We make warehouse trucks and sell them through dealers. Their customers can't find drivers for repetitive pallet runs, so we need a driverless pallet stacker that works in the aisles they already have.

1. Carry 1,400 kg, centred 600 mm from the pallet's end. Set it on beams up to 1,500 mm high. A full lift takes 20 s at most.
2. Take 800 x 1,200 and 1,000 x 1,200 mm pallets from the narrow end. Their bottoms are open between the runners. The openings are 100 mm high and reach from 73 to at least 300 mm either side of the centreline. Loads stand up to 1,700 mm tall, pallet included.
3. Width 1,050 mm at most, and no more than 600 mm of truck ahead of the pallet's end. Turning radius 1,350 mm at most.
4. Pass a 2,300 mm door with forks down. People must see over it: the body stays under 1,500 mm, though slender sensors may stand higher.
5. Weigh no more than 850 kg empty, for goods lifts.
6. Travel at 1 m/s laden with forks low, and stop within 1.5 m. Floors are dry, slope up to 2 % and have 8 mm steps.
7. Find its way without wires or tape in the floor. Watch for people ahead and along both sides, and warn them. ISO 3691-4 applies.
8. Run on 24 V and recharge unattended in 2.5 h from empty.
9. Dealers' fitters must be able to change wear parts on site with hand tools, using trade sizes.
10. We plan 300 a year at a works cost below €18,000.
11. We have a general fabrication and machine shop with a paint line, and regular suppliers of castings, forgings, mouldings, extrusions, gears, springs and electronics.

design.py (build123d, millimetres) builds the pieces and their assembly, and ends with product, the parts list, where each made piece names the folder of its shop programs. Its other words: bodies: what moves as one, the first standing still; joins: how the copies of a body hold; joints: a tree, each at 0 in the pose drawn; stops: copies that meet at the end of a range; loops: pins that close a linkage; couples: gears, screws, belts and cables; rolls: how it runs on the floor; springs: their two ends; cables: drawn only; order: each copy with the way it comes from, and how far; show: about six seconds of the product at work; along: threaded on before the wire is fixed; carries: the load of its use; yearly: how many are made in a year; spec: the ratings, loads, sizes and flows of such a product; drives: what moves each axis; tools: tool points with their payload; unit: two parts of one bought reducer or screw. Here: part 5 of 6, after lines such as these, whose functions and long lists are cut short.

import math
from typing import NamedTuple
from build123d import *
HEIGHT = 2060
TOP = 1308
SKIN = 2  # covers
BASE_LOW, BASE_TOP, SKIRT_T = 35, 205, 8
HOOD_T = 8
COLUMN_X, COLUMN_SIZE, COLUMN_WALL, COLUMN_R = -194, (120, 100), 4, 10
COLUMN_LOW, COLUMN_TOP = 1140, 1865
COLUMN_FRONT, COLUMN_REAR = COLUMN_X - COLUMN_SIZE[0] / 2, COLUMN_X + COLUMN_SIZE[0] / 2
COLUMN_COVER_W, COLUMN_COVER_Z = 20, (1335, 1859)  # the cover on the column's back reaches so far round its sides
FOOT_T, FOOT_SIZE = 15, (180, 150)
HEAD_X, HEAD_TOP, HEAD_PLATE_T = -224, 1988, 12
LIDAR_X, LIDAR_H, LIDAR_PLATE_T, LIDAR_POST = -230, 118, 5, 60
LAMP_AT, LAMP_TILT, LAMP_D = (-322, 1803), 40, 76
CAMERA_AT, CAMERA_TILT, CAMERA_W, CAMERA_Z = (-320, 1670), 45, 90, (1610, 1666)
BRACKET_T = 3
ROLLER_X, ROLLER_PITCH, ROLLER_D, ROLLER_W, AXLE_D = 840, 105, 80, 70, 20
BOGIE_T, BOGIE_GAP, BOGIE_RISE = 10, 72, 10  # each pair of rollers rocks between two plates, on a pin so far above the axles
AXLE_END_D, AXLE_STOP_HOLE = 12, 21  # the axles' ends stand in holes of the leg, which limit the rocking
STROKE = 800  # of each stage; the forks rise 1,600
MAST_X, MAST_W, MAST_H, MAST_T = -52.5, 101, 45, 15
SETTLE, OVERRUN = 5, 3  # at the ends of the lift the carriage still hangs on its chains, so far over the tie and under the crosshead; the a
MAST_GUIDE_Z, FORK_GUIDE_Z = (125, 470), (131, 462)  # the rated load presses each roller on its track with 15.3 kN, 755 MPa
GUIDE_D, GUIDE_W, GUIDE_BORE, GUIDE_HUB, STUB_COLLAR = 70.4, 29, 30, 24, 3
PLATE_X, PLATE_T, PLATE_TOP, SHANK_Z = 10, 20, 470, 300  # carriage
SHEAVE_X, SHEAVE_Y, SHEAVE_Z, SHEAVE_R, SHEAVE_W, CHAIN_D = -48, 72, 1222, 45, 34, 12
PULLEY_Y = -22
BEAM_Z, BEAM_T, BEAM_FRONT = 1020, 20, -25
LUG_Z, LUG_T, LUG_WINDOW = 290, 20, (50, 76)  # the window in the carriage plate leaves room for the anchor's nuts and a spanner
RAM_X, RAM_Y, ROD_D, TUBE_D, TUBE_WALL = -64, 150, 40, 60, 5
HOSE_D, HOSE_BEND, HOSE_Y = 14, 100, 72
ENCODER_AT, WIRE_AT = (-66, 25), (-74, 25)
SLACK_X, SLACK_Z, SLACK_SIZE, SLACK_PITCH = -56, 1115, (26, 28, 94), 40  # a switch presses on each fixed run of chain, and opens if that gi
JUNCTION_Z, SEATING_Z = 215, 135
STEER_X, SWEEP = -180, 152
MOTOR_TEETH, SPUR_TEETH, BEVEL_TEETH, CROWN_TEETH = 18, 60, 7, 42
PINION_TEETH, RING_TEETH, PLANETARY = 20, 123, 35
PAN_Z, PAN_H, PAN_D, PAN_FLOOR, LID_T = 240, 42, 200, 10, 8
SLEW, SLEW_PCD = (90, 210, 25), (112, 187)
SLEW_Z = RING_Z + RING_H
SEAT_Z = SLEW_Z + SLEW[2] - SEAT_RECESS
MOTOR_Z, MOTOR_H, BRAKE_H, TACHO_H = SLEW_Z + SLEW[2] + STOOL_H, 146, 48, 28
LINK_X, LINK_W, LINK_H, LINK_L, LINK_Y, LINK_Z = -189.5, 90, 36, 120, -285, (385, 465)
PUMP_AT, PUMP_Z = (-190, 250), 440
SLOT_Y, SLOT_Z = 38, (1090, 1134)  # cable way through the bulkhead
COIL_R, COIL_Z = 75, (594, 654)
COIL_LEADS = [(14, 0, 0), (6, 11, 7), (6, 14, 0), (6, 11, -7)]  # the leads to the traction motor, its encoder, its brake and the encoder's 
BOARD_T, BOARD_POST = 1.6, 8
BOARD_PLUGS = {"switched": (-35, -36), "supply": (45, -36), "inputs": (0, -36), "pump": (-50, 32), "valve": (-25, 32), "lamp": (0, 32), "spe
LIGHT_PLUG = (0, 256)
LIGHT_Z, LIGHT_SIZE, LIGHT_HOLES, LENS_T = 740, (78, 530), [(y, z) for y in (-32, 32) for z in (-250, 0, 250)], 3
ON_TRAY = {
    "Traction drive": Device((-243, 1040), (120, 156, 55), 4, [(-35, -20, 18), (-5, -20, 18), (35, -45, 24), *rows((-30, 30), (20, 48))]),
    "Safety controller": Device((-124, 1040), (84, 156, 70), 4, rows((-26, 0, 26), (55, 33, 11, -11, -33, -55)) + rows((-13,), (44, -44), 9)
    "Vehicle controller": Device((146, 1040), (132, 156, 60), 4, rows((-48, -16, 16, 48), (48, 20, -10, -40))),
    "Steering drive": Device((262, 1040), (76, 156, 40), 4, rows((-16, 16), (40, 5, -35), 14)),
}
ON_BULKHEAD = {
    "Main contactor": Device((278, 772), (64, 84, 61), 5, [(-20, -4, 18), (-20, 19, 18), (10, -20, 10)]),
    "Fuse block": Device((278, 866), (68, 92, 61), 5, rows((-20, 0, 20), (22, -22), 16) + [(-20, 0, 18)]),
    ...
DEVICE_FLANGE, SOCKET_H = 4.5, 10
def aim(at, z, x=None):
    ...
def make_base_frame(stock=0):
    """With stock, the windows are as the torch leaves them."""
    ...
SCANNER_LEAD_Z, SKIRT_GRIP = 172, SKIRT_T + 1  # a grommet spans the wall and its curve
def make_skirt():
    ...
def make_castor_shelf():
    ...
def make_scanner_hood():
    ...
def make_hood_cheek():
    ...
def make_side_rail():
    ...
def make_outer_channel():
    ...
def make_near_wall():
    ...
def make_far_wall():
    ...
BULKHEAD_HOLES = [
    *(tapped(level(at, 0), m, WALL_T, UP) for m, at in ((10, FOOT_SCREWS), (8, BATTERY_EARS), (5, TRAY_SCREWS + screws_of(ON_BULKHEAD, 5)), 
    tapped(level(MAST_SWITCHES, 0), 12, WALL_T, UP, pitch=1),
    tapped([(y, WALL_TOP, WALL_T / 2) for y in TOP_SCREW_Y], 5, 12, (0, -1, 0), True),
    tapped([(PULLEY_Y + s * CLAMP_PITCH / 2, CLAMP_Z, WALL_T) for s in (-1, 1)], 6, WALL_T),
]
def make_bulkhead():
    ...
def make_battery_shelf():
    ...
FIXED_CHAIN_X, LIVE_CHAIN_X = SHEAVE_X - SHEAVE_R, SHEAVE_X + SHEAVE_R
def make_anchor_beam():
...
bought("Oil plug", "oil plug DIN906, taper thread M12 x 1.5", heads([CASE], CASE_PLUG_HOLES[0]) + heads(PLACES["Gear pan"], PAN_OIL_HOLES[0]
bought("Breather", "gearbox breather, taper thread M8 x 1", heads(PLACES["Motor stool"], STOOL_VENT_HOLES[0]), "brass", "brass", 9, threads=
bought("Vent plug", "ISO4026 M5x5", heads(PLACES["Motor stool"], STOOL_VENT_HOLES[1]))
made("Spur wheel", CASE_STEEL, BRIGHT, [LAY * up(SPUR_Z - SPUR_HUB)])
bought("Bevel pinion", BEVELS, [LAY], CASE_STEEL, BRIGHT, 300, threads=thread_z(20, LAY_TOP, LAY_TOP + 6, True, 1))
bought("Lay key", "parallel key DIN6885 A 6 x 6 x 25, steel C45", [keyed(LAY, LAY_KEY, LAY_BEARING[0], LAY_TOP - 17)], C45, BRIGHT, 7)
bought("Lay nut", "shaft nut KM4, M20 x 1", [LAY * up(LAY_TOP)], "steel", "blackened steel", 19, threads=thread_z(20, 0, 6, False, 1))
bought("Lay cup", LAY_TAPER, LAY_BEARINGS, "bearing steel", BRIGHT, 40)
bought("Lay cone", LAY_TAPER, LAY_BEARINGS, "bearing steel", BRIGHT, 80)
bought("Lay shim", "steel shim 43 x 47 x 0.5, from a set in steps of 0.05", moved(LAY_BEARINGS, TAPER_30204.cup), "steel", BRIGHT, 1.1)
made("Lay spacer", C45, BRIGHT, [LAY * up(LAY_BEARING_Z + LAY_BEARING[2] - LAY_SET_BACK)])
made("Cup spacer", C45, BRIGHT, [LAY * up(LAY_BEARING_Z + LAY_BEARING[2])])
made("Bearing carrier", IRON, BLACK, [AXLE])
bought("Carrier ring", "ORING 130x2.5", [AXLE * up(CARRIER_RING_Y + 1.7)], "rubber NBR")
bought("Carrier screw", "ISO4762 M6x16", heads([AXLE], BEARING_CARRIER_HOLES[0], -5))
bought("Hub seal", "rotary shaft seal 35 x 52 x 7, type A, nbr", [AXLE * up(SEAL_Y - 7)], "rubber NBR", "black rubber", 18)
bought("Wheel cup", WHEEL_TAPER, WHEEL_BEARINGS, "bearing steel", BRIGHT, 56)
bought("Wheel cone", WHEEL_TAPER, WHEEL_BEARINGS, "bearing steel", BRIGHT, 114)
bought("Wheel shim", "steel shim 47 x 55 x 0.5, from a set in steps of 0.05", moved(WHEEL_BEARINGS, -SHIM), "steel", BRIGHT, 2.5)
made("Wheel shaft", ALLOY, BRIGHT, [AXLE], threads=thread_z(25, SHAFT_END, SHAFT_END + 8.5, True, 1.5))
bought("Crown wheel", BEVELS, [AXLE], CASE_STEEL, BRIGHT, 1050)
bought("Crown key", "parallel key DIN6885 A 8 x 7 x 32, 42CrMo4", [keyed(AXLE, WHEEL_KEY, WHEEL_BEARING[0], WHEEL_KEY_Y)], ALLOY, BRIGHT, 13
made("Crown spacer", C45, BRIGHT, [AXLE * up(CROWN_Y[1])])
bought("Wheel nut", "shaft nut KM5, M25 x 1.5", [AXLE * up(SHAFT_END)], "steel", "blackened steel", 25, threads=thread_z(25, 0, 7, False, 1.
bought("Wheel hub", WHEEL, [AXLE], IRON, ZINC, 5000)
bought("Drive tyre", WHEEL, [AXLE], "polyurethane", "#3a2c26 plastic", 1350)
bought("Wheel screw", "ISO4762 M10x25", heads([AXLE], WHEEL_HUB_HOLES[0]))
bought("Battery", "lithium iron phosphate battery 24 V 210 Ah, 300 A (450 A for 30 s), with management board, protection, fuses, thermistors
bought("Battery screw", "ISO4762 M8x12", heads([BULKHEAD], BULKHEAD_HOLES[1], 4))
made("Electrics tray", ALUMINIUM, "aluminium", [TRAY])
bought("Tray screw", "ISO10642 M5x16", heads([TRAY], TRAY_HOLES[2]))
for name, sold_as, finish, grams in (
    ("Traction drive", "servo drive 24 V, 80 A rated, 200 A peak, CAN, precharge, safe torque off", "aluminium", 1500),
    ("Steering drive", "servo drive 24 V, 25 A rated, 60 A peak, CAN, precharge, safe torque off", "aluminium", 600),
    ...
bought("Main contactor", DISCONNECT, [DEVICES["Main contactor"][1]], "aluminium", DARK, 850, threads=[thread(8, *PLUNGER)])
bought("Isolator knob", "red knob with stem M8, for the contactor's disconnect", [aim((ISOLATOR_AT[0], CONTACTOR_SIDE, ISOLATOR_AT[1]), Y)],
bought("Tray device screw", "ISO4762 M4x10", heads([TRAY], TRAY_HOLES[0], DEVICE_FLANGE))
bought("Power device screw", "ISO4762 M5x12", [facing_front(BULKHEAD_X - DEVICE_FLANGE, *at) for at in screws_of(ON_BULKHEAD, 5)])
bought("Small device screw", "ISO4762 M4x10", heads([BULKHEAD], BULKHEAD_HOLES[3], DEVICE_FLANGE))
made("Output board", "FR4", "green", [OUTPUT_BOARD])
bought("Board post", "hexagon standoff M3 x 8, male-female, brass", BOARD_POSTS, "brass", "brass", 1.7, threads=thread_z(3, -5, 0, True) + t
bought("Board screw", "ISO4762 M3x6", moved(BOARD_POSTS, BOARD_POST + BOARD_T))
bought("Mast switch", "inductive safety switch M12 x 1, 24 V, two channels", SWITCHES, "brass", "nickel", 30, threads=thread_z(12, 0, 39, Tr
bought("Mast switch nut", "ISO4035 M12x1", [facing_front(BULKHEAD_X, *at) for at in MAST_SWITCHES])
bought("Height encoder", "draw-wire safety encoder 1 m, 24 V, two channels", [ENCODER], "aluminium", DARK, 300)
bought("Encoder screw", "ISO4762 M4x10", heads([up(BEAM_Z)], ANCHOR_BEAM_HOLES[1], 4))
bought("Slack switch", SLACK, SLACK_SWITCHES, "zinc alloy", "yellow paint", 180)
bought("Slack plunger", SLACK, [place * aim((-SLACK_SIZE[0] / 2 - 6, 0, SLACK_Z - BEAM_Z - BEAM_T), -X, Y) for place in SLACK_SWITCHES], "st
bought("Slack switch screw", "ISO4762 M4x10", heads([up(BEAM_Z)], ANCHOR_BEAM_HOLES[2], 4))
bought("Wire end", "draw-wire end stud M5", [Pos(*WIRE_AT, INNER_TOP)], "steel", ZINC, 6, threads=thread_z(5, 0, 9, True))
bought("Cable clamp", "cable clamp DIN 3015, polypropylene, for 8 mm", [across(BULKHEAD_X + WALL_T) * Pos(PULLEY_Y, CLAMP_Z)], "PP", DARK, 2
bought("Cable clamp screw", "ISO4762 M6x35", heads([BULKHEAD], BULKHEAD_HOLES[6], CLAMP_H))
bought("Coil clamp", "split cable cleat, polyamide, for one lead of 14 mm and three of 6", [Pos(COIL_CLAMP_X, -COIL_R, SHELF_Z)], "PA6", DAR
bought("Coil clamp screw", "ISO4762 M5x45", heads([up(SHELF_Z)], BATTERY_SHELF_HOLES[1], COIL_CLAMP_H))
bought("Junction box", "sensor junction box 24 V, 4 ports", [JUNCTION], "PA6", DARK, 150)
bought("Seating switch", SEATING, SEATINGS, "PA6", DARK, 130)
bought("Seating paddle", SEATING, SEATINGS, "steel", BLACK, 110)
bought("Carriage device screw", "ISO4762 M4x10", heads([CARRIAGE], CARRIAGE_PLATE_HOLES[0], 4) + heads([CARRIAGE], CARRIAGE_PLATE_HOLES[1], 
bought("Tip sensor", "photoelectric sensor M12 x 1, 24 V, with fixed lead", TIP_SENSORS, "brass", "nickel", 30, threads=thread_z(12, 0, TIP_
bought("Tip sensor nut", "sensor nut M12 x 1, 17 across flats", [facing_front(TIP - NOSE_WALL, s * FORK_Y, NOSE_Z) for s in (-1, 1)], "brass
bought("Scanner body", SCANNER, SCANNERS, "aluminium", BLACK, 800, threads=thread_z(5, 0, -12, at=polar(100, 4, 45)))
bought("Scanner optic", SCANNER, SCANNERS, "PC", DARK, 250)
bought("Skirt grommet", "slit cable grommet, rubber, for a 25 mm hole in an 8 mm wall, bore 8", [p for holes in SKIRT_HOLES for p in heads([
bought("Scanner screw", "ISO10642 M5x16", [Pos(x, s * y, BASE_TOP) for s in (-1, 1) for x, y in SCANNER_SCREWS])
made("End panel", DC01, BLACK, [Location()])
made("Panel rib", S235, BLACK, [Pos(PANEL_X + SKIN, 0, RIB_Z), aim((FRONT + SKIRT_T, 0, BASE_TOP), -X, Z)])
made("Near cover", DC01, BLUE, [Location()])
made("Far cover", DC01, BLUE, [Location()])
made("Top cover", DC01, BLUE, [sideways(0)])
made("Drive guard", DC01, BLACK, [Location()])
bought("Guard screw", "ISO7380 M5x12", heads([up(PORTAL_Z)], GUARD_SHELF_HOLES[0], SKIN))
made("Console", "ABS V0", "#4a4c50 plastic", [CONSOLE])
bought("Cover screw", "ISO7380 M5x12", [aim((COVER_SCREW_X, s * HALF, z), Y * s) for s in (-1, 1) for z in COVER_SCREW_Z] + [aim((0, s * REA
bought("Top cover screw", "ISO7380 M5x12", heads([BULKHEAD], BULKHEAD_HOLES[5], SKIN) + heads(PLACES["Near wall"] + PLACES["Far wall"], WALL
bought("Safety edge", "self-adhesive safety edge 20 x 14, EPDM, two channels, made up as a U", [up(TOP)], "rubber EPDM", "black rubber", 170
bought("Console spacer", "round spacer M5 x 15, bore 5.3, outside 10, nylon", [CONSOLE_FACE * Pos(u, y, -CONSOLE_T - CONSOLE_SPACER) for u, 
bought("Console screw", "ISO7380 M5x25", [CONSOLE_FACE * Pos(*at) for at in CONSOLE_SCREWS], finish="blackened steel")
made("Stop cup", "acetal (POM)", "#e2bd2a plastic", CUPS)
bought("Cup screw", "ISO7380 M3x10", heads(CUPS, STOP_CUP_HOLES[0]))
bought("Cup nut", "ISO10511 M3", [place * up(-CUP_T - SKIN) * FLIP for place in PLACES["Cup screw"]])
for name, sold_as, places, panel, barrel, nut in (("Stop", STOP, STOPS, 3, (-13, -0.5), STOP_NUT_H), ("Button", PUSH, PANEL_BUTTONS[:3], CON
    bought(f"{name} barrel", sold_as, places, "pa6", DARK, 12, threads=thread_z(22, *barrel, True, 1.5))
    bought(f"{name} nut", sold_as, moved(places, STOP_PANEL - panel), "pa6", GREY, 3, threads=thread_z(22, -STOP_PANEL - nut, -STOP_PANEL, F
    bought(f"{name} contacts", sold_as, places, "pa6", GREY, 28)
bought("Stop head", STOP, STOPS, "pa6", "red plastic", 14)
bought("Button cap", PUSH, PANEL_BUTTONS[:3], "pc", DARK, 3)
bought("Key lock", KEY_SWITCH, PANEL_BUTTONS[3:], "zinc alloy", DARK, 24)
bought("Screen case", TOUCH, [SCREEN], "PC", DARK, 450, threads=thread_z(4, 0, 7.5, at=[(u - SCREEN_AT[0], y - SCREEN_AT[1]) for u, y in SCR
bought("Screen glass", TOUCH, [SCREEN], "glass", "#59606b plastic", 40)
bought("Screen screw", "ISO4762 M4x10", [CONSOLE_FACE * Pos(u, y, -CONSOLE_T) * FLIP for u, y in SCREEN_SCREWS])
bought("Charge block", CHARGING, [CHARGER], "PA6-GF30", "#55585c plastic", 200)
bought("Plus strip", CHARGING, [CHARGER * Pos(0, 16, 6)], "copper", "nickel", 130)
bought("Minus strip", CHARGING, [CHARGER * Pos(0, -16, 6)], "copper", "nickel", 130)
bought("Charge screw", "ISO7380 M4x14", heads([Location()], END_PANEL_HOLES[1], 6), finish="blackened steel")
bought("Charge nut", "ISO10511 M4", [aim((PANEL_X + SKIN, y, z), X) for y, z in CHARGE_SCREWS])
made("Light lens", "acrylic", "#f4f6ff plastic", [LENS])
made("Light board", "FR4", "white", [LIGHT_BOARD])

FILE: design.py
bought("Light stud", "STUD M3x18", LIGHT_STUDS, finish="blackened steel")
bought("Light spacer", "round spacer M3 x 8, bore 3.2, outside 6, nylon", moved(LIGHT_STUDS, SKIN + LENS_T), "pa6", "white plastic", 0.2)
bought("Light nut", "ISO4032 M3", moved(LIGHT_STUDS, SKIN + LENS_T + BOARD_POST + BOARD_T))
PENDANT_UNIT = "panel socket M20 for the hand controller, 24 V"
bought("Pendant socket", PENDANT_UNIT, [PENDANT_SOCKET], "brass", "nickel", 35, threads=thread_z(20, -20, 0, True, 1.5))
bought("Pendant nut", PENDANT_UNIT, [PENDANT_SOCKET * up(-SKIN - 4)], "brass", "nickel", 6, threads=thread_z(20, 0, 4, False, 1.5))

# tower
made("Column", S235, BLACK, [COLUMN])
bought("Grommet", "push-in cable grommet, rubber, for a 16 mm hole in a 4 mm wall, bore 7", heads([COLUMN], COLUMN_HOLES[1], -COLUMN_WALL), "rubber EPDM", "black rubber", 3)
made("Column cover", DC01, BLACK, [Pos(COLUMN_REAR, 0, COLUMN_COVER_Z[0])])
bought("Column cover screw", "ISO10642 M3x8", heads(PLACES["Column cover"], COLUMN_COVER_HOLES[0]), finish="blackened steel")
made("Column foot", S235, BLACK, [across(COLUMN_REAR)])
bought("Tower screw", "ISO4762 M10x25", heads([BULKHEAD], BULKHEAD_HOLES[0], FOOT_T))
made("Head plate", S235, BLACK, [up(COLUMN_TOP)])
made("Head hood", DC01, BLACK, [aim((HEAD_X, 0, COLUMN_TOP), X, Y)])
made("Head end", DC01, BLACK, [Pos(HEAD_X, 0, HEAD_DECK + 0.3) * Rot(0, 0, turn) * Pos(HEAD_END_X, 0, 0) * Rot(0, -math.degrees(HEAD_LEAN), 0) * across(0) for turn in (0, 180)])
bought("Hood screw", "ISO7380 M4x10", [p for holes in HEAD_PLATE_HOLES[2:] for p in heads([up(COLUMN_TOP)], holes, SKIN)], finish="blackened steel")
made("Lidar plate", ALUMINIUM, "black paint", [up(HEAD_DECK + LIDAR_POST)])
bought("Lidar post", "hexagon standoff M5 x 60, male-female, steel", [Pos(x, y, HEAD_DECK) for x, y in LIDAR_POSTS], "steel", ZINC, 24, threads=thread_z(5, -8, 0, True) + thread_z(5, LIDAR_POST - 12, LIDAR_POST))
bought("Lidar post screw", "ISO4762 M5x12", [Pos(x, y, HEIGHT - LIDAR_H) for x, y in LIDAR_POSTS])
NAVIGATION = "navigation lidar 24 V 10 W, 360 degrees"
bought("Lidar body", NAVIGATION, [LIDAR], "aluminium", BLACK, 650, threads=thread_z(5, 0, 10, at=[(x - LIDAR_X, y) for x, y in LIDAR_SCREWS]))
bought("Lidar optic", NAVIGATION, [LIDAR], "PC", "#e5453c plastic", 120)
bought("Lidar cap", NAVIGATION, [LIDAR], "PC", "#7a3a36 plastic", 20)
bought("Lidar screw", "ISO4762 M5x12", [Pos(x, y, HEAD_DECK + LIDAR_POST) * FLIP for x, y in LIDAR_SCREWS])
bought("Radio", "Wi-Fi client 24 V 4 W with built-in aerials", [RADIO], "PC", DARK, 180)  # between the head's two windows
bought("Radio screw", "ISO4762 M4x10", heads([up(COLUMN_TOP)], HEAD_PLATE_HOLES[1], 4))
made("Lamp bracket", S235, BLACK, [aim((LAMP_SCREWS[0][0], 0, COLUMN_TOP), X, -Z)])
SPOT, DEPTH = "blue LED spot lamp 24 V 8 W", "depth camera 24 V 4 W, Ethernet"
bought("Spot lamp", SPOT, [LAMP], "aluminium", BLACK, 380, threads=[thread(5, (0, s * LAMP_W / 2, 0), (0, s * (LAMP_W / 2 - 12), 0)) for s in (1, -1)])
bought("Spot lens", SPOT, [LAMP], "PC", "#8f8cff plastic", 25)
made("Camera bracket", S235, BLACK, [aim((COLUMN_FRONT, 0, CAMERA_MID), Z, -X)])
bought("Depth camera", DEPTH, [CAMERA], "aluminium", BLACK, 280, threads=[thread(5, (0, s * CAMERA_W / 2, 0), (0, s * (CAMERA_W / 2 - 12), 0)) for s in (1, -1)])
bought("Camera window", DEPTH, [CAMERA], "glass", DARK, 8)
bought("Bracket screw", "ISO4762 M5x12", [Pos(x, y, COLUMN_TOP - BRACKET_T) * FLIP for x, y in LAMP_SCREWS], finish="blackened steel")
bought("Camera screw", "ISO4762 M4x10", heads([COLUMN], COLUMN_HOLES[0], BRACKET_T), finish="blackened steel")
bought("Pivot screw", "ISO7380 M5x12", [place * aim((0, s * (w / 2 + BRACKET_T), 0), Y * s) for place, w in ((LAMP, LAMP_W), (CAMERA, CAMERA_W)) for s in (-1, 1)], finish="blackened steel")


def placed(name, piece):
    return [place * piece for place in PLACES[name]]


# ================================================================ cables, hoses and chains
class End(NamedTuple):
    """A point that a cable passes, the way that it runs there, and the body that holds it."""

    at: Vector
    way: Vector
    body: str = "chassis"


def plug(place, at=(0, 0, 0), along=Z, body="chassis"):
    point = (place * Pos(*at)).position
    return End(point, ((place * Pos(*at) * Pos(*along)).position - point).normalized(), body)


def socket(name, number):
    device, place = DEVICES[name]
    return plug(place, (*device.sockets[number][:2], device.size[2] + SOCKET_H))


def lug(name, number, along):
    """A heavy lead ends in a ring lug on a stud, and leaves it sideways."""
    device, place = DEVICES[name]
    u, v, d = device.sockets[number]
    return plug(place, Vector(u, v, device.size[2] + SOCKET_H - 3) + along * (d / 2), along)


def board_plug(name):
    return plug(OUTPUT_BOARD, (*BOARD_PLUGS[name], BOARD_T + SOCKET_H))


def battery_plug(number, along):
    x, y = BATTERY_PLUGS[number]
    return End(Vector(x + 12 * along.X, y + 18 * along.Y, BATTERY_TOP + 17 + 7 * along.Z), along)


def lead(d, start, end, *turns, after=(), finish="black rubber", bend=4):
    """A cable that is tied down from start to end, with bends of so many diameters. Each turn gives the coordinates of its corner that change, or the run from the start.
    It comes to its start in a free loop through the points of after."""
    corners = [start.at]
    for turn in turns:
        corners.append(Vector(*(turn.get(axis, v) for axis, v in zip("xyz", corners[-1]))) + start.way * turn.get("run", 0))
    last = end.at + end.way * (corners[-1] - end.at).dot(end.way)
    corners += [last, end.at] if (last - corners[-1]).length > 0.1 else [end.at]
    points = [*after, start]
    for before, corner, beyond in zip(corners, corners[1:], corners[2:]):
        come, go = (corner - before).normalized(), (beyond - corner).normalized()
        reach = bend * d * math.tan(math.radians(come.get_angle(go)) / 2)
        points += [End(corner - come * reach, come, start.body), End(corner + go * reach, go, start.body)]
    points.append(End(end.at, -end.way, end.body))
    return cable(d, finish, [p for p, q in zip(points, [None, *points]) if q is None or (p.at - q.at).length > 1])


def cable(d, finish, points):
    return {"d": d, "finish": finish, "through": [[p.body, [round(v, 2) for v in p.at], [round(v, 4) for v in p.way]] for p in points]}


def over_sheave(y, low):
    """From the carriage up, over the sheaves on the inner mast, and down again."""
    top = [End(Vector(SHEAVE_X + SHEAVE_R * math.cos(a), y, SHEAVE_Z + SHEAVE_R * math.sin(a)), Vector(-math.sin(a), 0, math.cos(a)), "inner mast") for a in map(math.radians, range(0, 181, 45))]
    return [End(Vector(LIVE_CHAIN_X, y, low), Z, "carriage"), *top]

def coil(number, first=0):
    """The steered motor's leads wind 1.6 turns about the steering axis to their clamp; full lock opens or closes the coil to a radius of 94 or 62."""
    quarters, (low, high), (_, above, out), points = 6.5, COIL_Z, COIL_LEADS[number], []
    for k in (*range(first, 7), quarters):
        a, rise = math.radians(135 - 90 * k), (high - low) / quarters
        at = Vector(STEER_X + (COIL_R + out) * math.cos(a), (COIL_R + out) * math.sin(a), low + above + rise * k)
        points.append(End(at, Vector(math.sin(a), -math.cos(a), (k < quarters) * rise / (COIL_R * math.pi / 2)).normalized(), "steered" if k < 4 else "chassis"))
    return points


def coil_lead(number, start, end, *turns, first=0, **more):
    *loop, clamp = coil(number, first)
    return lead(COIL_LEADS[number][0], clamp, end, *turns, after=[start, *loop], **more)


def scanner_plug(number):
    return plug(SCANNERS[number], (-SCANNER_SIZE / 2 - SOCKET_H, 0, SCANNER_LEAD_Z - BASE_TOP + HOOD_T), -X)


def button_plug(number):
    return plug(PANEL_BUTTONS[number], (0, 0, -BUTTON_DEPTH), -Z)


def slack_plug(number, along):
    return plug(SLACK_SWITCHES[number], along * (SLACK_SIZE[1] / 2) + Z * (SLACK_SIZE[2] - 9), along)


def hose(number, *turns):
    """From an elbow on the pump block to a ram's burst valve; it runs straight for 45 at each end, where its sleeves are crimped on."""
    return lead(HOSE_D, plug(PUMP, *PUMP_PORTS[number]), plug(PLACES["Burst valve"][number], VALVE_OUT, -Y), *turns, bend=HOSE_BEND / HOSE_D)


def seating_lead(number, s):
    """From the seating switch through the carriage plate to the junction box's side."""
    y, z = SEATING_LEAD
    return lead(4, End(Vector(DECK_X + 11, s * y, SEATING_Z + 35), Z, "carriage"), End(Vector(BEHIND_PLATE, PULLEY_Y + s * 38, z), Y * s, "carriage"), to(z=z), to(x=BEHIND_PLATE))


def tip_lead(number, s):
    """From the fork's tip through the conduit, and up to the junction box's underside."""
    y, z = TIP_LEAD
    return lead(4, plug(TIP_SENSORS[number], (0, 0, TIP_SENSOR_L), body="carriage"), End(Vector(BEHIND_PLATE, PULLEY_Y + s * 20, JUNCTION_Z - 30), -Z, "carriage"), to(x=NOSE_X),
                to(x=CONDUIT_X[1] + 20, y=s * CONDUIT_Y, z=CONDUIT_Z), to(x=TIP_LEAD_X), to(y=s * y, z=z), to(x=BEHIND_PLATE), to(z=JUNCTION_Z - 55))


to = dict
BEHIND_PLATE = PLATE_X - 18
MAIN_D = 14  # 50 mm2
RED, ORANGE, GREEN, YELLOW, GREY_LEAD = "red rubber", "orange rubber", "green rubber", "yellow rubber", "grey rubber"

CABLES = [
    # leaf chains LH0844, 44.5 kN each (six times the rated pull), from the carriage over the sheaves to the anchor beam
    *(cable(CHAIN_D, "blackened steel", [*over_sheave(s * SHEAVE_Y, LUG_Z + LUG_T + ANCHOR_TOP), End(Vector(FIXED_CHAIN_X, s * SHEAVE_Y, BEAM_Z + BEAM_T + ANCHOR_TOP), -Z)]) for s in (-1, 1)),
    # hoses DN 6 to EN 853 1SN, 225 bar, from the pump block to the rams
    hose(0, to(x=RAM_X, y=76), to(y=-HOSE_Y)),
    hose(1, to(z=560), to(x=RAM_X, y=HOSE_Y, z=660)),
    cable(1, "stainless steel", [plug(ENCODER, (WIRE_AT[0] - ENCODER_AT[0], 0, ENCODER_H)), plug(PLACES["Wire end"][0], (0, 0, -12), body="inner mast")]),  # the height encoder's draw wire
    lead(MAIN_D, battery_plug(0, Y), socket("Main contactor", 0), to(y=298), finish=RED, bend=3.2),  # battery plus to the main contactor
    lead(MAIN_D, battery_plug(1, Y), socket("Fuse block", 6), to(y=298), bend=3.2),  # battery minus to the minus bar
    lead(MAIN_D, lug("Main contactor", 1, Y), lug("Fuse block", 3, -Y), finish=RED),  # contactor to the main fuse
    lead(10, lug("Fuse block", 5, -Y), plug(PUMP, PUMP_STUDS[0]), to(z=790), to(x=-268, y=256, z=680), finish=RED),  # pump motor, plus
    lead(10, lug("Fuse block", 4, -Y), plug(PUMP, PUMP_STUDS[1]), to(z=790), to(x=-268, y=286, z=680)),  # pump motor, minus
    lead(10, lug("Fuse block", 1, Y), lug("Traction drive", 0, -Y), to(z=962), finish=RED),  # traction drive, plus
    lead(10, lug("Fuse block", 2, Y), lug("Traction drive", 1, -Y), to(z=950)),  # traction drive, minus
    lead(7, socket("Fuse block", 0), socket("Steering drive", 4), to(x=-222)),  # steering drive, supply
    coil_lead(0, plug(STEER, MOTOR_GLAND, body="steered"), socket("Traction drive", 2), to(x=-286), to(y=-274), finish=ORANGE, bend=3.6),  # traction motor
    lead(9, plug(CHARGER, (46, 7, -10), X), battery_plug(2, -X), to(y=-110), finish=RED),  # charge, plus
    lead(9, plug(CHARGER, (46, -7, -10), X), battery_plug(3, -X), to(y=-150)),  # charge, minus
    coil_lead(2, plug(STEER, (-28, 30, TACHO_Z), body="steered"), socket("Safety controller", 19), to(x=-306), to(y=-273), to(z=1045), to(y=-111), to(x=-250), first=1, finish=YELLOW),  # traction brake, on the safe brake output
    coil_lead(1, plug(STEER, (-29, 0, TACHO_Z + 20), -X, "steered"), socket("Traction drive", 3), to(x=-264), to(y=-265), to(z=1060), finish=GREEN),  # traction encoder
    coil_lead(3, plug(STEER, (0, 29, TACHO_Z + 20), Y, "steered"), socket("Safety controller", 15), to(x=-320), to(y=-255), to(z=1035), to(y=-98), to(x=-267), first=1, finish=YELLOW),  # traction encoder, safe output
    lead(7, End(Vector(-284, 170, 650), Y), socket("Steering drive", 5), to(y=246), to(z=750), to(x=-217), after=[plug(SERVO, SERVO_PLUGS[0], body="seat")], finish=ORANGE),  # steering motor
    lead(6, End(Vector(-260, 160, 668), Y), socket("Steering drive", 3), to(y=195), to(x=-322), to(y=246), after=[plug(SERVO, SERVO_PLUGS[1], body="seat")], finish=GREEN),  # steering encoder
    lead(5, End(Vector(-306, 150, 640), Y), socket("Safety controller", 12), to(y=245), to(z=1007), to(y=40), to(x=-232), after=[plug(SERVO, SERVO_PLUGS[2], body="seat")], finish=YELLOW),  # steering encoder, safe output
    lead(4, End(Vector(-280, -140, 450), -Y), socket("Steering drive", 1), to(y=-160), to(x=-312), to(z=675), to(y=280), to(z=1080), after=[plug(ZERO_SWITCH, (0, 0, 60), body="seat")]),  # steering zero switch
    lead(7, scanner_plug(1), socket("Safety controller", 16), to(run=64), to(x=-217), to(y=180), to(x=-277), to(z=545), to(y=315), to(z=985), finish=GREY_LEAD),  # far scanner
    lead(7, scanner_plug(0), socket("Safety controller", 17), to(run=64), to(y=-220), to(z=405), to(y=-300), to(z=985), finish=GREY_LEAD),  # near scanner
    lead(5, plug(PUMP, PUMP_STUDS[2]), board_plug("pump"), to(z=965), to(x=-172), to(y=45)),  # pump contactor
    lead(5, plug(PUMP, (-100, -20, PUMP_Z + 19)), board_plug("valve"), to(z=640), to(y=285), to(z=880), to(x=-197), to(z=950), to(y=20)),  # lowering valve
    lead(5, socket("Main contactor", 2), socket("Safety controller", 9), to(x=-232), to(z=945), to(y=190), to(z=1029)),  # main contactor's coil
    lead(7, battery_plug(4, -Y), socket("Converter", 0), to(y=-255), to(x=-202), to(y=-195), to(z=1015), to(y=-266), finish=RED),  # control supply
    lead(7, socket("Converter", 1), socket("Safety controller", 14), to(x=-272), to(z=1007), finish=RED),  # 24 V control rail
    lead(7, socket("Safety controller", 13), socket("Vehicle controller", 15), to(x=-287), to(z=1065), to(y=-65), to(z=1000), to(x=-227)),  # control rail and link to the vehicle controller
    lead(6, socket("Safety controller", 10), board_plug("switched"), to(x=-270), to(z=1080), to(y=30), finish=RED),  # switched rail to the output board, for pump and valve
    lead(6, socket("Converter", 2), board_plug("supply"), to(x=-200), to(z=1040), to(y=-50), finish=RED),  # control rail to the output board, for lamps and speaker
    lead(6, socket("Vehicle controller", 11), board_plug("inputs"), to(x=-220), to(y=45), to(z=1080), to(y=-5), finish=GREY_LEAD),  # output board's inputs
    lead(5, socket("Safety controller", 11), socket("Traction drive", 5), to(x=-237), to(z=1088)),  # safe torque off, traction
    lead(5, socket("Safety controller", 7), socket("Steering drive", 0), to(x=-252), to(z=1125), to(y=278)),  # safe torque off, steering
    lead(5, socket("Vehicle controller", 14), socket("Traction drive", 6), to(x=-247), to(y=-65), to(z=1040), to(y=-175), to(z=1088), finish=GREY_LEAD),  # CAN, traction
    lead(5, socket("Vehicle controller", 8), socket("Steering drive", 2), to(x=-227), to(z=990), to(y=278), finish=GREY_LEAD),  # CAN, steering
    lead(5, battery_plug(4, Z), socket("Vehicle controller", 13), to(z=1000), to(x=-302), finish=GREY_LEAD),  # CAN, battery
    lead(5, plug(STOPS[0], (0, 0, -STOP_DEEP), -Z), socket("Safety controller", 4), to(x=-237), to(z=1073)),  # front stop button
    lead(5, plug(STOPS[1], (0, 0, -STOP_DEEP), -Z), socket("Safety controller", 2), to(y=-150), to(x=-228)),  # near stop button
    lead(5, plug(STOPS[2], (0, 0, -STOP_DEEP), -Z), socket("Safety controller", 3), to(y=85), to(x=-267), to(y=-124), to(x=-226)),  # far stop button
    lead(CARRIAGE_CABLE_D, End(Vector(FIXED_CHAIN_X, PULLEY_Y, SLOT_Z[1] + 5), -Z), socket("Vehicle controller", 7), to(z=1104), to(x=-262), to(z=1030), to(y=98), to(z=960), to(x=-327), after=over_sheave(PULLEY_Y, JUNCTION_Z + 30)),  # carriage sensors
    lead(5, plug(ENCODER, (12, -9, ENCODER_H)), socket("Safety controller", 6), to(z=1115), to(x=-137), to(y=-98), to(z=1155), to(x=-277), finish=YELLOW),  # height encoder

    lead(7, plug(LIDAR, (LIDAR_WAY[0] - LIDAR_X, 0, -14), -Z), socket("Network switch", 0), to(z=1121), to(y=-130), finish=GREEN),  # lidar
    lead(6, plug(RADIO, (32, -12, 15), X), socket("Network switch", 1), to(x=-172), to(z=1090), to(x=-242), to(y=-150), finish=GREEN),  # radio
    lead(5, plug(CAMERA, (-35, 0, 0), -X), socket("Network switch", 2), to(z=CAMERA_MID, x=CAMERA_AT[0] + CAMERA_PIVOT[1]), to(x=-230), to(z=1080), to(x=-182), to(z=1120), to(y=-170), finish=GREEN),  # depth camera
    lead(5, plug(LAMP, (0, 0, -31), -Z), board_plug("lamp"), to(z=LAMP_LEAD_Z, x=LAMP_AT[0] + (LAMP_LEAD_Z - LAMP_AT[1]) / math.tan(math.radians(LAMP_TILT))), to(x=-212), to(z=1129), to(y=45), to(z=1054)),  # spot lamp
    lead(6, socket("Network switch", 5), socket("Vehicle controller", 2), to(x=-302), to(y=25), to(z=1088), to(x=-220), finish=GREEN),  # Ethernet and supply of the switch
    lead(6, plug(SCREEN, (0, 0, -SCREEN_DEEP), -Z), socket("Vehicle controller", 1), to(run=14), to(z=1088), to(x=-277), to(y=225), to(x=-222), finish=GREEN),  # screen
    lead(4, button_plug(0), socket("Safety controller", 8), to(run=18), to(y=-200), to(x=-187), to(z=1051), to(x=-227)),  # reset button
    lead(4, button_plug(1), socket("Vehicle controller", 6), to(run=10), to(z=1130), to(y=130), to(x=-232)),  # start button
    lead(4, button_plug(2), socket("Vehicle controller", 5), to(run=10), to(z=1120), to(y=162), to(x=-232)),  # pause button
    lead(4, plug(PANEL_BUTTONS[3], (10, 0, -KEY_DEPTH), -Z), battery_plug(5, Z), to(run=18), to(z=995), to(x=-296)),  # key switch to the battery's enable line
    lead(4, plug(PANEL_BUTTONS[3], (-10, 0, -KEY_DEPTH), -Z), socket("Vehicle controller", 10), to(run=18), to(z=1080), to(x=-287), to(y=90), to(x=-222), to(z=1030)),  # key switch
    lead(4, plug(SWITCHES[0], (0, 0, 45)), socket("Safety controller", 0), to(x=-292), to(y=-290), to(z=1105), to(y=-60), to(x=-227), finish=YELLOW),  # forks low
    lead(4, slack_plug(0, Y), socket("Safety controller", 18), to(y=5), to(x=-245), to(z=1084), finish=YELLOW),  # near chain slack
    lead(4, slack_plug(1, -Y), socket("Safety controller", 5), to(y=10), to(x=-230), to(z=1040), to(y=-150), finish=YELLOW),  # far chain slack
    lead(4, plug(SWITCHES[1], (0, 0, 45)), socket("Vehicle controller", 12), to(x=-312), to(z=1000), to(y=230), to(x=-217)),  # mast at its top
    lead(4, End(Vector(*EDGE_LEAD, TOP), -Z), socket("Safety controller", 1), to(z=1270), to(x=-170), to(y=-190), to(x=-227), to(z=1095), finish=YELLOW),  # safety edge
    lead(4, socket("Tilt sensor", 0), socket("Safety controller", 20), to(x=-234), to(y=-137), finish=YELLOW),  # tilt sensor
    lead(5, plug(PENDANT_SOCKET, (0, 0, -20), -Z), socket("Vehicle controller", 4), to(y=235), to(z=1100), to(x=-252), to(y=194)),  # hand controller
    lead(4, socket("Speaker", 0), board_plug("speaker"), to(x=-197), to(z=1110), to(y=-30), to(x=-162)),  # speaker
    lead(4, plug(LIGHT_BOARD, (LIGHT_PLUG[0], LIGHT_SIZE[1] / 2, BOARD_T + 3), Y), board_plug("strip"), to(z=1054), to(x=-227)),  # light strip
    *(seating_lead(k, s) for k, s in enumerate((-1, 1))),
    *(tip_lead(k, s) for k, s in enumerate((-1, 1))),
]

# ================================================================ how it is joined, how it moves and how it goes together
def copies(*names):
    """The copies of the pieces named; a name with numbers, ("Link", 1), picks those."""
    return [f"{n[0]}-{k}" if isinstance(n, tuple) else f"{n}-{k}" for n in names for k in (n[1:] if isinstance(n, tuple) else range(1, len(PLACES[n]) + 1))]


def spot(place, at=(0, 0, 0)):
    return [round(v, 3) for v in (place * Pos(*at)).position]


def way(place, along=Z):
    return [round(v, 6) for v in (place * Pos(*along)).position - place.position]


def hinge(name, on, place, moves=None, at=(0, 0, 0), **more):
    return {"name": name, "type": "hinge", "on": on, "moves": moves or name, "at": spot(place, at), "axis": way(place), **more}


def join(how, *pairs):
    """Joins the copies of two pieces in turn; the shorter list is spread over the longer."""
    out = []
    for first, second in pairs:
        a, b = copies(first), copies(second)
        count = max(len(a), len(b))
        out += [[a[k * len(a) // count], b[k * len(b) // count], how] for k in range(count)]
    return out


def put(names, come=None, travel=60, **more):
    return [{"put": copies(*names) if isinstance(names, list) else [names], **({"from": list(come), "travel": travel} if come else {}), **more}]


def axial(name, travel=None, sign=1, also=()):
    """One step for each way that the copies come in along their own z; a screw travels its length."""
    steps = {}
    for copy in copies(name):
        kind, number = copy.rsplit("-", 1)
        come = tuple(sign * v + 0.0 for v in way(PLACES[kind][int(number) - 1]))
        steps.setdefault(come, []).extend([copy, *(f"{other}-{number}" for other in also)])
    travel = travel or int(PIECES[kind]["bought"].rsplit("x", 1)[1]) + 2
    return [{"put": names, "from": list(come), "travel": travel} for come, names in steps.items()]


def group(name, *steps):
    return [{"group": name, "steps": [step for some in steps for step in some]}]


SIDES = ((1, "near", -1), (2, "far", 1))
STEER_RANGE = 120
BOGIE_SWING = round(math.degrees((AXLE_STOP_HOLE - AXLE_END_D) / 2 / math.hypot(ROLLER_PITCH / 2, BOGIE_RISE)), 1)
STEER_RATIO, TRACTION_RATIO = PLANETARY * RING_TEETH / PINION_TEETH, SPUR_TEETH / MOTOR_TEETH * CROWN_TEETH / BEVEL_TEETH
EFFICIENCY, PAYLOAD, LOAD_CENTRE = 0.9, 1400, 600
RAM_AREA = 2 * math.pi * ROD_D**2 / 4
ON_STUB = ("Roller stub", "Thrust pad", "Guide inner ring", "Guide circlip", "Pad screw")

BODIES = {
    "chassis": copies("Base frame"),
    "inner mast": copies("Inner channel", "Mast tie", "Crosshead", "Sheave hanger", "Crosshead screw", "Sheave inner ring", "Sheave spacer", "Sheave shim", "Sheave pin", "Sheave pin screw", "Ram rod", "Stop ring",
                         "Stop ring screw", "Rod screw", ("Ball seat", 3, 4), ("Ball washer", 3, 4), "Wire end", *((n, 1, 2, 3, 4) for n in ON_STUB)),
    "carriage": copies("Carriage plate", "Carriage cheek", "Chain lug", "Fork side", "Fork deck", "Fork nose", "Fork conduit", "Junction box", "Seating switch", "Seating paddle", "Carriage device screw", "Tip sensor",
                       "Tip sensor nut", *((n, 5, 6, 7, 8) for n in ON_STUB), *((n, 3, 4) for n in ("Chain anchor", "Anchor nut", "Anchor lock nut"))),
    "lower link": copies(("Link", 1), ("Link bush", 1, 2, 3, 4)),
    "upper link": copies(("Link", 2), ("Link bush", 5, 6, 7, 8), "Droop screw", "Droop nut"),
    "seat": copies("Drive seat", "Seat lug", "Spring cap", "Jack stud", "Jack nut", "Spring adjuster", "Steering stop", ("Link pin", 4, 5), ("Link pin screw", 4, 5), "Slewing outer", "Slewing screw", "Steering gearbox",
                   "Steering stator", "Steering encoder", "Steering motor screw", "Zero switch", "Zero switch nut"),
    "steered": copies("Slewing inner", "Steering gear", "Steering gear screw", "Steering peg", "Motor stool", "Stool screw", "Traction stator", "Brake coil", "Traction encoder", "Traction motor screw", "Gear pan", "Pan lid",
                      "Lid screw", "Pan screw", "Pan dowel", "Neck screw", "Neck dowel", "Gear case", "Oil plug", "Breather", "Vent plug", "Lay cup", "Cup spacer", "Lay shim", "Wheel shim", "Bearing carrier", "Carrier ring", "Carrier screw", "Hub seal", "Wheel cup"),
    "drive wheel": copies("Wheel shaft", "Wheel cone", "Crown wheel", "Crown key", "Crown spacer", "Wheel nut", "Wheel hub", "Drive tyre", "Wheel screw"),
    "lay shaft": copies("Bevel pinion", "Lay cone", "Lay spacer", "Spur wheel", "Lay key", "Lay nut"),
    "traction rotor": copies("Traction rotor", "Brake disc", "Motor pinion", "Motor key", "Motor circlip"),
    "steering pinion": copies("Steering output", "Steering pinion", "Steering key", "Steering circlip"),
    "steering rotor": copies("Steering rotor"),
    "cable pulley": copies("Cable pulley"),
    **{f"{side} sheave": copies(("Sheave", k), ("Sheave outer ring", k), ("Sheave circlip", k)) for k, side, _ in SIDES},
    **{f"{side} castor": copies(("Castor fork", k)) for k, side, _ in SIDES},
    **{f"{side} castor wheel": copies(("Castor wheel", k)) for k, side, _ in SIDES},
    **{f"{side} bogie": copies(*((n, 2 * k - 1, 2 * k) for n in ("Bogie plate", "Bogie bush", "Roller axle", "Roller sleeve")), ("Axle screw", *range(4 * k - 3, 4 * k + 1))) for k, side, _ in SIDES},
    **{f"load roller {k}": copies(("Load roller", k)) for k in range(1, 5)},
    **{f"guide roller {k}": copies(("Guide roller", k)) for k in range(1, 9)},
}

JOINTS = [
    # the rams lift the inner mast 800 mm, and the chains lift the carriage as far again: 1,600 mm at the forks
    {"name": "lift", "type": "slide", "on": "chassis", "moves": "inner mast", "at": [MAST_X, 0, MAST_GUIDE_Z[1]], "axis": list(Z), "range": [0, STROKE]},
    {"name": "forks", "type": "slide", "on": "inner mast", "moves": "carriage", "at": [MAST_X, 0, sum(FORK_GUIDE_Z) / 2], "axis": list(Z), "range": [-SETTLE, STROKE + OVERRUN]},
    hinge("suspension", "chassis", LINKS[0], "lower link", (0, 0, LINK_W / 2), range=[-LINK_DROOP, LINK_BUMP]),
    hinge("upper link", "chassis", LINKS[1], at=(0, 0, LINK_W / 2), range=[-LINK_DROOP, LINK_BUMP]),
    hinge("seat", "lower link", LINKS[0], at=(LINK_L, 0, LINK_W / 2), range=[-LINK_BUMP, LINK_DROOP]),
    hinge("steering", "seat", STEER * up(SLEW_Z + SLEW[2] / 2), "steered", range=[-STEER_RANGE, STEER_RANGE]),
    hinge("steering pinion", "seat", SERVO * up(SEAT_Z)),
    hinge("steering rotor", "seat", SERVO * up(GEARBOX_TOP + 40)),
    hinge("traction", "steered", AXLE, "drive wheel"),
    hinge("lay shaft", "steered", LAY * up(PAN_Z - 25)),
    hinge("traction rotor", "steered", STEER * up(MOTOR_Z)),
    hinge("cable pulley", "inner mast", SHEAVE_AXIS),
    *(hinge(f"{side} sheave", "inner mast", SHEAVES[k - 1] * up(SHEAVE_W / 2)) for k, side, _ in SIDES),
    *(hinge(f"{side} castor", "chassis", CASTORS[k - 1] * up(-13)) for k, side, _ in SIDES),
    *(hinge(f"{side} castor wheel", f"{side} castor", PLACES["Castor wheel"][k - 1]) for k, side, _ in SIDES),
    # a bogie lies level on a level floor; it rocks as one of its rollers lifts the leg over a sill
    *(hinge(f"{side} bogie", "chassis", BOGIES[k - 1], range=[-BOGIE_SWING, BOGIE_SWING]) for k, side, _ in SIDES),
    *(hinge(f"load roller {k + 1}", f"{SIDES[k // 2][1]} bogie", place) for k, place in enumerate(ROLLERS)),
    *(hinge(f"guide roller {k + 1}", "inner mast" if k < 4 else "carriage", place * up(STUB_COLLAR + GUIDE_W / 2)) for k, place in enumerate(STUBS)),
]

JOINS = [
    # MAG fillet welds; the side walls are welded to the skirt from inside, so that the covers lie flat; the roller stubs' bevels are filled from behind and dressed flush; the ram feet's bevels are filled oil-tight
    *join("weld", ("Base frame", "Outer channel"), ("Base frame", "Skirt"), ("Skirt", "Castor shelf"), ("Near wall", ("Outer channel", 1)), ("Far wall", ("Outer channel", 2)), ("Near wall", "Skirt"),
          ("Far wall", "Skirt"), ("Bulkhead", "Near wall"), ("Bulkhead", "Far wall"), ("Battery shelf", "Bulkhead"), ("Battery shelf", "Near wall"), ("Battery shelf", "Far wall"), ("Anchor beam", "Bulkhead"),
          ("Base frame", "Bulkhead"), ("Bulkhead", "Castor shelf"), ("Bulkhead", "Guard shelf"), ("Near wall", "Link lug"), (("Castor shelf", 2), "Link lug"), ("Battery shelf", "Link lug"),
          ("End panel", ("Panel rib", 1)), ("Skirt", ("Panel rib", 2)), (("Console tab", 1), "Far wall"), (("Console tab", 2), "Near wall"), ("Skirt", "Scanner hood"), ("Scanner hood", "Hood cheek"), ("Skirt", "Hood cheek"), ("Skirt", "Side rail"),
          ("Mast tie", "Inner channel"), ("Inner channel", ("Roller stub", 1, 2, 3, 4)), ("Crosshead", "Sheave hanger"),
          ("Carriage plate", "Carriage cheek"), ("Carriage cheek", ("Roller stub", 5, 6, 7, 8)), ("Carriage plate", "Chain lug"), ("Carriage plate", "Fork side"), ("Carriage plate", "Fork deck"),
          ("Fork deck", "Fork side"), ("Fork deck", "Fork nose"), ("Fork nose", "Fork side"), ("Fork deck", "Fork conduit"),
          ("Ram tube", "Ram foot"), ("Ram tube", "Ram port"), ("Ram tube", "Ram collar"), ("Drive seat", "Seat lug"), ("Spring cap", "Seat lug"),
          ("Column", "Column foot"), ("Column", "Head plate"), ("Head hood", "Head end")),
    # bushes, dowels, spring pins, studs, wipers and the hub seal are sold oversize for these holes, but drawn at their nominal size
    *join("press", ("Link", "Link bush"), ("Bearing carrier", "Hub seal"), ("End panel", "Light stud"), ("Gear pan", "Pan dowel"), ("Gear case", "Neck dowel"),
          ("Bogie plate", "Bogie bush"), ("Steering gear", "Steering peg"), ("Drive seat", "Steering stop"), ("Ram gland", "Rod wiper")),
    *join("press", ("Roller stub", "Thrust pad")),
    *join("glue", ("Top cover", "Safety edge")),
    *join("press", ("Ram gland", "Rod seal")),
    # every screw and nut without a nylon insert is set with threadlocker, and the gearbox's joint faces and plugs with sealant; neither is listed
]


def ram_steps(k):
    one = lambda *names: [(n, k) for n in names]
    return [
        *group(f"gland {k}", put(one("Ram gland")), put([("Wear ring", 2 * k)], Z, 45), put([("Wear ring", 2 * k - 1)], -Z, 35), put(one("Rod seal"), Z, 30), put(one("Rod wiper"), Z, 15), put(one("Gland ring"), -Z, 20)),
        *group(f"plunger {k}", put(one("Ram rod")), put(one("Stop ring"), -Z, 30), put(one("Stop ring screw"), -Z, 45)),
        *group(f"ram {k}", put(one("Ram tube")), put(one("Ram foot"), -Z, 20), put(one("Ram collar"), Z, 20), axial(("Ram port", k), 20), put(f"@plunger {k}", Z, 900), put(f"@gland {k}", Z, 220)),
    ]


def bogie_steps(k):
    plates = [step for n in (2 * k - 1, 2 * k) for step in group(f"bogie plate {n}", put([("Bogie plate", n)]), axial(("Bogie bush", n), 15))]
    return [*plates, *put(f"@bogie plate {2 * k - 1}", Z, 70), *put(f"@bogie plate {2 * k}", Z, 70)]


def guide_steps(*numbers):
    return [*axial(("Guide inner ring", *numbers), 30, also=["Guide roller"]), *axial(("Guide circlip", *numbers), 10), *axial(("Thrust pad", *numbers), 20), *axial(("Pad screw", *numbers), 35)]


def anchor_steps(*numbers):
    return [step for k in numbers for step in (*group(f"anchor {k}", put([("Chain anchor", k)]), put([("Anchor lock nut", k)], -Z, 50)), *put(f"@anchor {k}", Z, 50), *put([("Anchor nut", k)], -Z, 25))]


def button_steps(name, face, *numbers):
    pick = lambda piece: (f"{name} {piece}", *numbers)
    return [*axial(pick("barrel"), 30, also=[face]), *axial(pick("nut"), 15, -1), *axial(pick("contacts"), 15, -1)]


def cup_steps(k):
    three = range(3 * k - 2, 3 * k + 1)
    return [*group(f"stop {k}", put([("Stop cup", k)]), button_steps("Stop", "Stop head", k)), *put(f"@stop {k}", way(CUPS[k - 1]), 80), *axial(("Cup screw", *three)), *axial(("Cup nut", *three), 8)]


ORDER = [
    # chassis weldment
    *put(["Base frame"]), *put(["Outer channel"], Z), *put(["Bulkhead"], -X), *put(["Skirt"], -X, 120), *put(["Castor shelf"], Z, 90), *put([("Panel rib", 2)], Z), *put(["Near wall"], -Y), *put(["Far wall"], Y),
    *put(["Link lug"], Z, 1200), *put(["Battery shelf"], -X, 220), *put(["Anchor beam"], X, 120), *put(["Guard shelf"], X, 120), *put(["Console tab"], Z), *put(["Scanner hood"], Z),
    *put([("Hood cheek", 1)], Y), *put([("Hood cheek", 2)], -Y), *put([("Side rail", 1, 3)], Y), *put([("Side rail", 2, 4)], -Y),
    # running gear
    *bogie_steps(1), *bogie_steps(2), *axial("Bogie pin", 130), *axial("Bogie screw"), *put(["Load roller", "Roller sleeve"], Z, 90), *axial("Roller axle", 130), *axial("Axle screw", 20),
    *put(["Castor plate", "Castor fork", "Castor wheel"], -Z, 120), *axial("Castor screw"), *put(["Spring seat"], -Z), *axial("Spring seat screw"),
    *put(["Coil clamp"], -X, 150), *axial("Coil clamp screw"), *axial("Skirt grommet", 15),
    # drive unit
    *group("carrier", put(["Bearing carrier"]), put(["Hub seal"], -Y, 20), put(["Carrier ring"], Y, 20)),
    *group("axle", put(["Wheel shaft"]), put("@carrier", Y, 125), put([("Wheel shim", 1)], Y, 110), put([("Wheel cup", 1), ("Wheel cone", 1)], Y, 110), put(["Crown key"], path=[list(X * 5), list(X * 5 + Y * 80)]), put(["Crown wheel"], Y, 90), put(["Crown spacer"], Y, 55),
           put([("Wheel cup", 2), ("Wheel cone", 2)], Y, 35), put(["Wheel nut"], Y, 15)),
    *group("lay", put(["Bevel pinion"]), put([("Lay cup", 1), ("Lay cone", 1)], Z, 105), put(["Lay spacer"], Z, 90), put(["Cup spacer"], Z, 90), put([("Lay cup", 2), ("Lay cone", 2)], Z, 65)),
    *group("gearbox", put(["Gear case"]), axial(("Oil plug", 1), 15), put([("Lay shim", 1)], Z, 60), put("@lay", Z, 90), put([("Lay shim", 2)], Z, 50), put([("Wheel shim", 2)], -Y, 70),
           put("@axle", -Y, 80), axial("Carrier screw"), put(["Neck dowel"], Z, 20), put(["Gear pan"], Z, 50), axial("Neck screw"),
           put(["Lay key"], path=[[5 * v for v in way(LAY, X)], [5 * v + 45 * z for v, z in zip(way(LAY, X), Z)]]), put(["Spur wheel"], Z, 50), put(["Lay nut"], Z, 12), put(["Pan dowel"], Z, 20),
           put(["Pan lid"], Z, 25), axial("Lid screw"), axial(("Oil plug", 2), 15)),
    *group("stool", put(["Motor stool"]), axial("Vent plug"), axial("Breather", 15)),
    *group("traction motor", put(["Traction stator", "Traction rotor", "Brake coil", "Brake disc", "Traction encoder"]), axial("Motor key", 10), put(["Motor pinion"], -Z, 30), put(["Motor circlip"], -Z, 8)),
    *group("steering motor", put(["Steering gearbox", "Steering output", "Steering stator", "Steering rotor", "Steering encoder"]), axial("Steering key", 10), put(["Steering pinion"], -Z, 30),
           put(["Steering circlip"], -Z, 8)),
    *group("steering gear", put(["Steering gear"]), put(["Steering peg"], Z, 20)),
    *group("drive", put(["Drive seat"]), put(["Seat lug"], Z), put(["Spring cap"], Z), put(["Steering stop"], -Z, 25), put(["Jack stud"], Z, 15), put([("Jack nut", 1)], Z, 100), put([("Jack nut", 2)], Z, 55), put(["Spring adjuster"], Z, 45),
           put(["Slewing outer", "Slewing inner"], -Z), axial("Slewing screw"), put("@steering gear", -Z), axial("Steering gear screw"), put("@stool", Z, 200), axial("Stool screw"), put("@gearbox", -Z), axial("Pan screw"), put(["Wheel hub", "Drive tyre"], -Y), axial("Wheel screw"),
           put("@traction motor", Z, 300), axial("Traction motor screw"), put("@steering motor", Z, 100), axial("Steering motor screw"), put(["Zero switch"], Z, 60), put(["Zero switch nut"], Z, 30),
           put(["Drive spring"], Z, 40)),
    # the drive stands in a stand with its adjuster run down, so that the spring is slack; the adjuster and the droop screw are set and locked once the truck is complete and on the floor
    *put("@drive", path=[list(Z * -60), list(Y * 12 - Z * 60), list(Y * 12 - Z * 680)]),
    *(step for k in (1, 2) for step in (*group(f"link {k}", put([("Link", k)]), put([("Link bush", 4 * k - 3, 4 * k - 2)], -X, 25), put([("Link bush", 4 * k - 1, 4 * k)], X, 25)), *put(f"@link {k}", -Y, 200))),
    *axial("Link pin", 130, -1), *axial("Link pin screw"), *axial("Droop screw", 50), *axial("Droop nut", 20),
    # rams, mast and carriage
    *ram_steps(1), *ram_steps(2), *put([("Ball seat", 1, 2)], Z, 10), *put([("Ball washer", 1, 2)], Z, 10), *put("@ram 1", Z, 1260), *put("@ram 2", Z, 1260), *axial("Ram foot screw", 70),
    *axial("Burst valve", 20), *axial("Bleed valve", 15),
    *put(["Cable clamp"], X, 120), *axial("Cable clamp screw"), *put(["Height encoder"], Z), *axial("Encoder screw"), *anchor_steps(1, 2), *put(["Slack switch", "Slack plunger"], Z), *axial("Slack switch screw"),
    *put(["Drive guard"], path=[list(Z * 12), list(Z * 12 + X * 130)]), *axial("Guard screw"),
    *group("carriage", put(["Carriage plate"]), put(["Fork side"], X), put(["Fork deck"], Z), put(["Fork nose"], -Z), put(["Fork conduit"], -Z), put(["Carriage cheek"], -X), put(["Chain lug"], -X), axial(("Roller stub", 5, 6, 7, 8), 20),
           guide_steps(5, 6, 7, 8), anchor_steps(3, 4), put(["Junction box"], -X), put(["Seating switch", "Seating paddle"], X), axial("Carriage device screw"), put(["Tip sensor"], X), put(["Tip sensor nut"], -X, 40)),

    *(step for k in (1, 2) for step in group(f"sheave {k}", put([("Sheave", k)]), put([("Sheave inner ring", k), ("Sheave outer ring", k)], Y, 40), put([("Sheave circlip", k)], Y, 10),
                                           put([("Sheave spacer", 2 * k - 1)], -Y, 15), put([("Sheave spacer", 2 * k)], Y, 15), put([("Sheave shim", 2 * k - 1)], -Y, 10), put([("Sheave shim", 2 * k)], Y, 10))),
    *group("crosshead", put(["Crosshead"]), put(["Sheave hanger"], -Z), put(["Wire end"], -Z, 15), put("@sheave 1", -Z, 100), put("@sheave 2", -Z, 100), put(["Cable pulley"], -Z, 100),
           put([("Sheave shim", 5, 6)], -Z, 100), put(["Sheave pin"], -Y, 220), axial("Sheave pin screw")),
    *group("mast", put(["Mast tie"]), put(["Inner channel"], Z), axial(("Roller stub", 1, 2, 3, 4), 20), guide_steps(1, 2, 3, 4), put("@carriage", Z, 1280), put("@crosshead", Z, 120), axial("Crosshead screw")),
    *put([("Ball washer", 3, 4)], Z, 10), *put([("Ball seat", 3, 4)], Z, 10), *put("@mast", Z, 1300), *axial("Rod screw", 45),
    *put(["Pump block", "Pump motor", "Oil tank"], -X, 220), *axial("Pump screw"),
    # electrics
    *put(list(ON_BULKHEAD), -X, 220), *axial("Power device screw"), *axial("Small device screw"), *axial("Mast switch", 30), *axial("Mast switch nut", 45),
    *group("tray", put(["Electrics tray"]), put(list(ON_TRAY), -X), axial("Tray device screw"), axial("Board post", 10), put(["Output board"], -X), axial("Board screw")),
    *put("@tray", -X, 220), *axial("Tray screw"), *put(["Battery"], -X, 220), *axial("Battery screw"),
    *put(["Scanner body", "Scanner optic"], -Z, 170), *axial("Scanner screw"), *put(["Top cover"], Z), *axial("Top cover screw"), *put(["Safety edge"], Z, 30),
    # tower
    *group("lidar", put(["Lidar plate"]), put(["Lidar body", "Lidar optic", "Lidar cap"], Z, 30), axial("Lidar screw")),
    *group("hood", put(["Head hood"]), put([("Head end", 1)], X, 30), put([("Head end", 2)], -X, 30)),
    *group("tower", put(["Column"]), put(["Column foot"], X), put(["Head plate"], Z), axial("Grommet", 15), put(["Radio"], Z), axial("Radio screw"), axial("Lidar post", 12), put("@lidar", Z, 30),
           axial("Lidar post screw"), put("@hood", Z, 210), axial("Hood screw"), put(["Lamp bracket"], -Z), axial("Bracket screw"), put(["Camera bracket"], -X), axial("Camera screw"),
           put(["Spot lamp", "Spot lens"], -X, 90), put(["Depth camera", "Camera window"], -X, 90), axial("Pivot screw"), put(["Column cover"], X, 30), axial("Column cover screw")),
    *put("@tower", -X, 250), *axial("Tower screw"),
    # covers
    *group("end panel", put(["End panel"]), put([("Panel rib", 1)], X, 30), axial("Light stud", 20, -1), put(["Light lens"], X, 25), axial("Light spacer", 20), put(["Light board"], X, 15), axial("Light nut", 8),
           put(["Charge block", "Plus strip", "Minus strip"], -X, 20), axial("Charge screw"), axial("Charge nut", 10), cup_steps(1)),
    *put("@end panel", -X, 150),
    *group("near cover", put(["Near cover"]), cup_steps(2)), *put("@near cover", -Y, 250),
    *group("far cover", put(["Far cover"]), cup_steps(3), axial("Pendant socket", 30), axial("Pendant nut", 20, -1)), *put("@far cover", Y, 250), *axial("Cover screw"), *axial("Isolator knob", 40),
    *group("console", put(["Console"]), button_steps("Button", "Button cap", 1, 2, 3), button_steps("Key", "Key lock", 1), axial("Screen case", 40, also=["Screen glass"]), axial("Screen screw")),
    *axial("Console spacer", 20), *put("@console", way(CONSOLE), 120), *axial("Console screw"),
]

if __name__ == "__main__":
    assembly = Compound(children=[
        *placed("Base frame", make_base_frame()),  # Base frame
        *placed("Skirt", make_skirt()),  # Skirt
        *placed("Outer channel", make_outer_channel()),  # Outer channel
        *placed("Castor shelf", make_castor_shelf()),  # Castor shelf
        *placed("Near wall", make_near_wall()),  # Near wall
        *placed("Far wall", make_far_wall()),  # Far wall
        *placed("Bulkhead", make_bulkhead()),  # Bulkhead
        *placed("Battery shelf", make_battery_shelf()),  # Battery shelf
        *placed("Anchor beam", make_anchor_beam()),  # Anchor beam
        *placed("Guard shelf", make_guard_shelf()),  # Guard shelf
        *placed("Link lug", make_link_lug()),  # Link lug
        *placed("Console tab", make_console_tab()),  # Console tab
        *placed("Scanner hood", make_scanner_hood()),  # Scanner hood
        *placed("Hood cheek", make_hood_cheek()),  # Hood cheek
        *placed("Side rail", make_side_rail()),  # Side rail
        *placed("Roller axle", make_roller_axle()),  # Roller axle
        *placed("Load roller", make_load_roller()),  # Load roller
        *placed("Roller sleeve", make_roller_sleeve()),  # Roller sleeve
        *placed("Axle screw", make_set_screw(5, 8)),  # Axle screw
        *placed("Bogie plate", make_bogie_plate()),  # Bogie plate
        *placed("Bogie bush", make_bogie_bush()),  # Bogie bush
        *placed("Bogie pin", make_bogie_pin()),  # Bogie pin
        *placed("Bogie screw", make_set_screw(6, 16)),  # Bogie screw
        *placed("Castor plate", make_castor_plate()),  # Castor plate
        *placed("Castor fork", make_castor_fork()),  # Castor fork
        *placed("Castor wheel", make_castor_wheel()),  # Castor wheel
        *placed("Castor screw", make_cap_screw(8, 25)),  # Castor screw
        *placed("Inner channel", make_inner_channel()),  # Inner channel
        *placed("Mast tie", make_mast_tie()),  # Mast tie
        *placed("Crosshead", make_crosshead()),  # Crosshead
        *placed("Sheave hanger", make_sheave_hanger()),  # Sheave hanger
        *placed("Roller stub", make_roller_stub()),  # Roller stub
        *placed("Thrust pad", make_thrust_pad()),  # Thrust pad
        *placed("Guide inner ring", make_inner_ring((GUIDE_BORE, GUIDE_D, GUIDE_HUB))),  # Guide inner ring
        *placed("Guide roller", make_outer_ring((GUIDE_BORE, GUIDE_D, GUIDE_W))),  # Guide roller
        *placed("Guide circlip", make_circlip(GUIDE_BORE)),  # Guide circlip
        *placed("Pad screw", make_set_screw(10, 25)),  # Pad screw
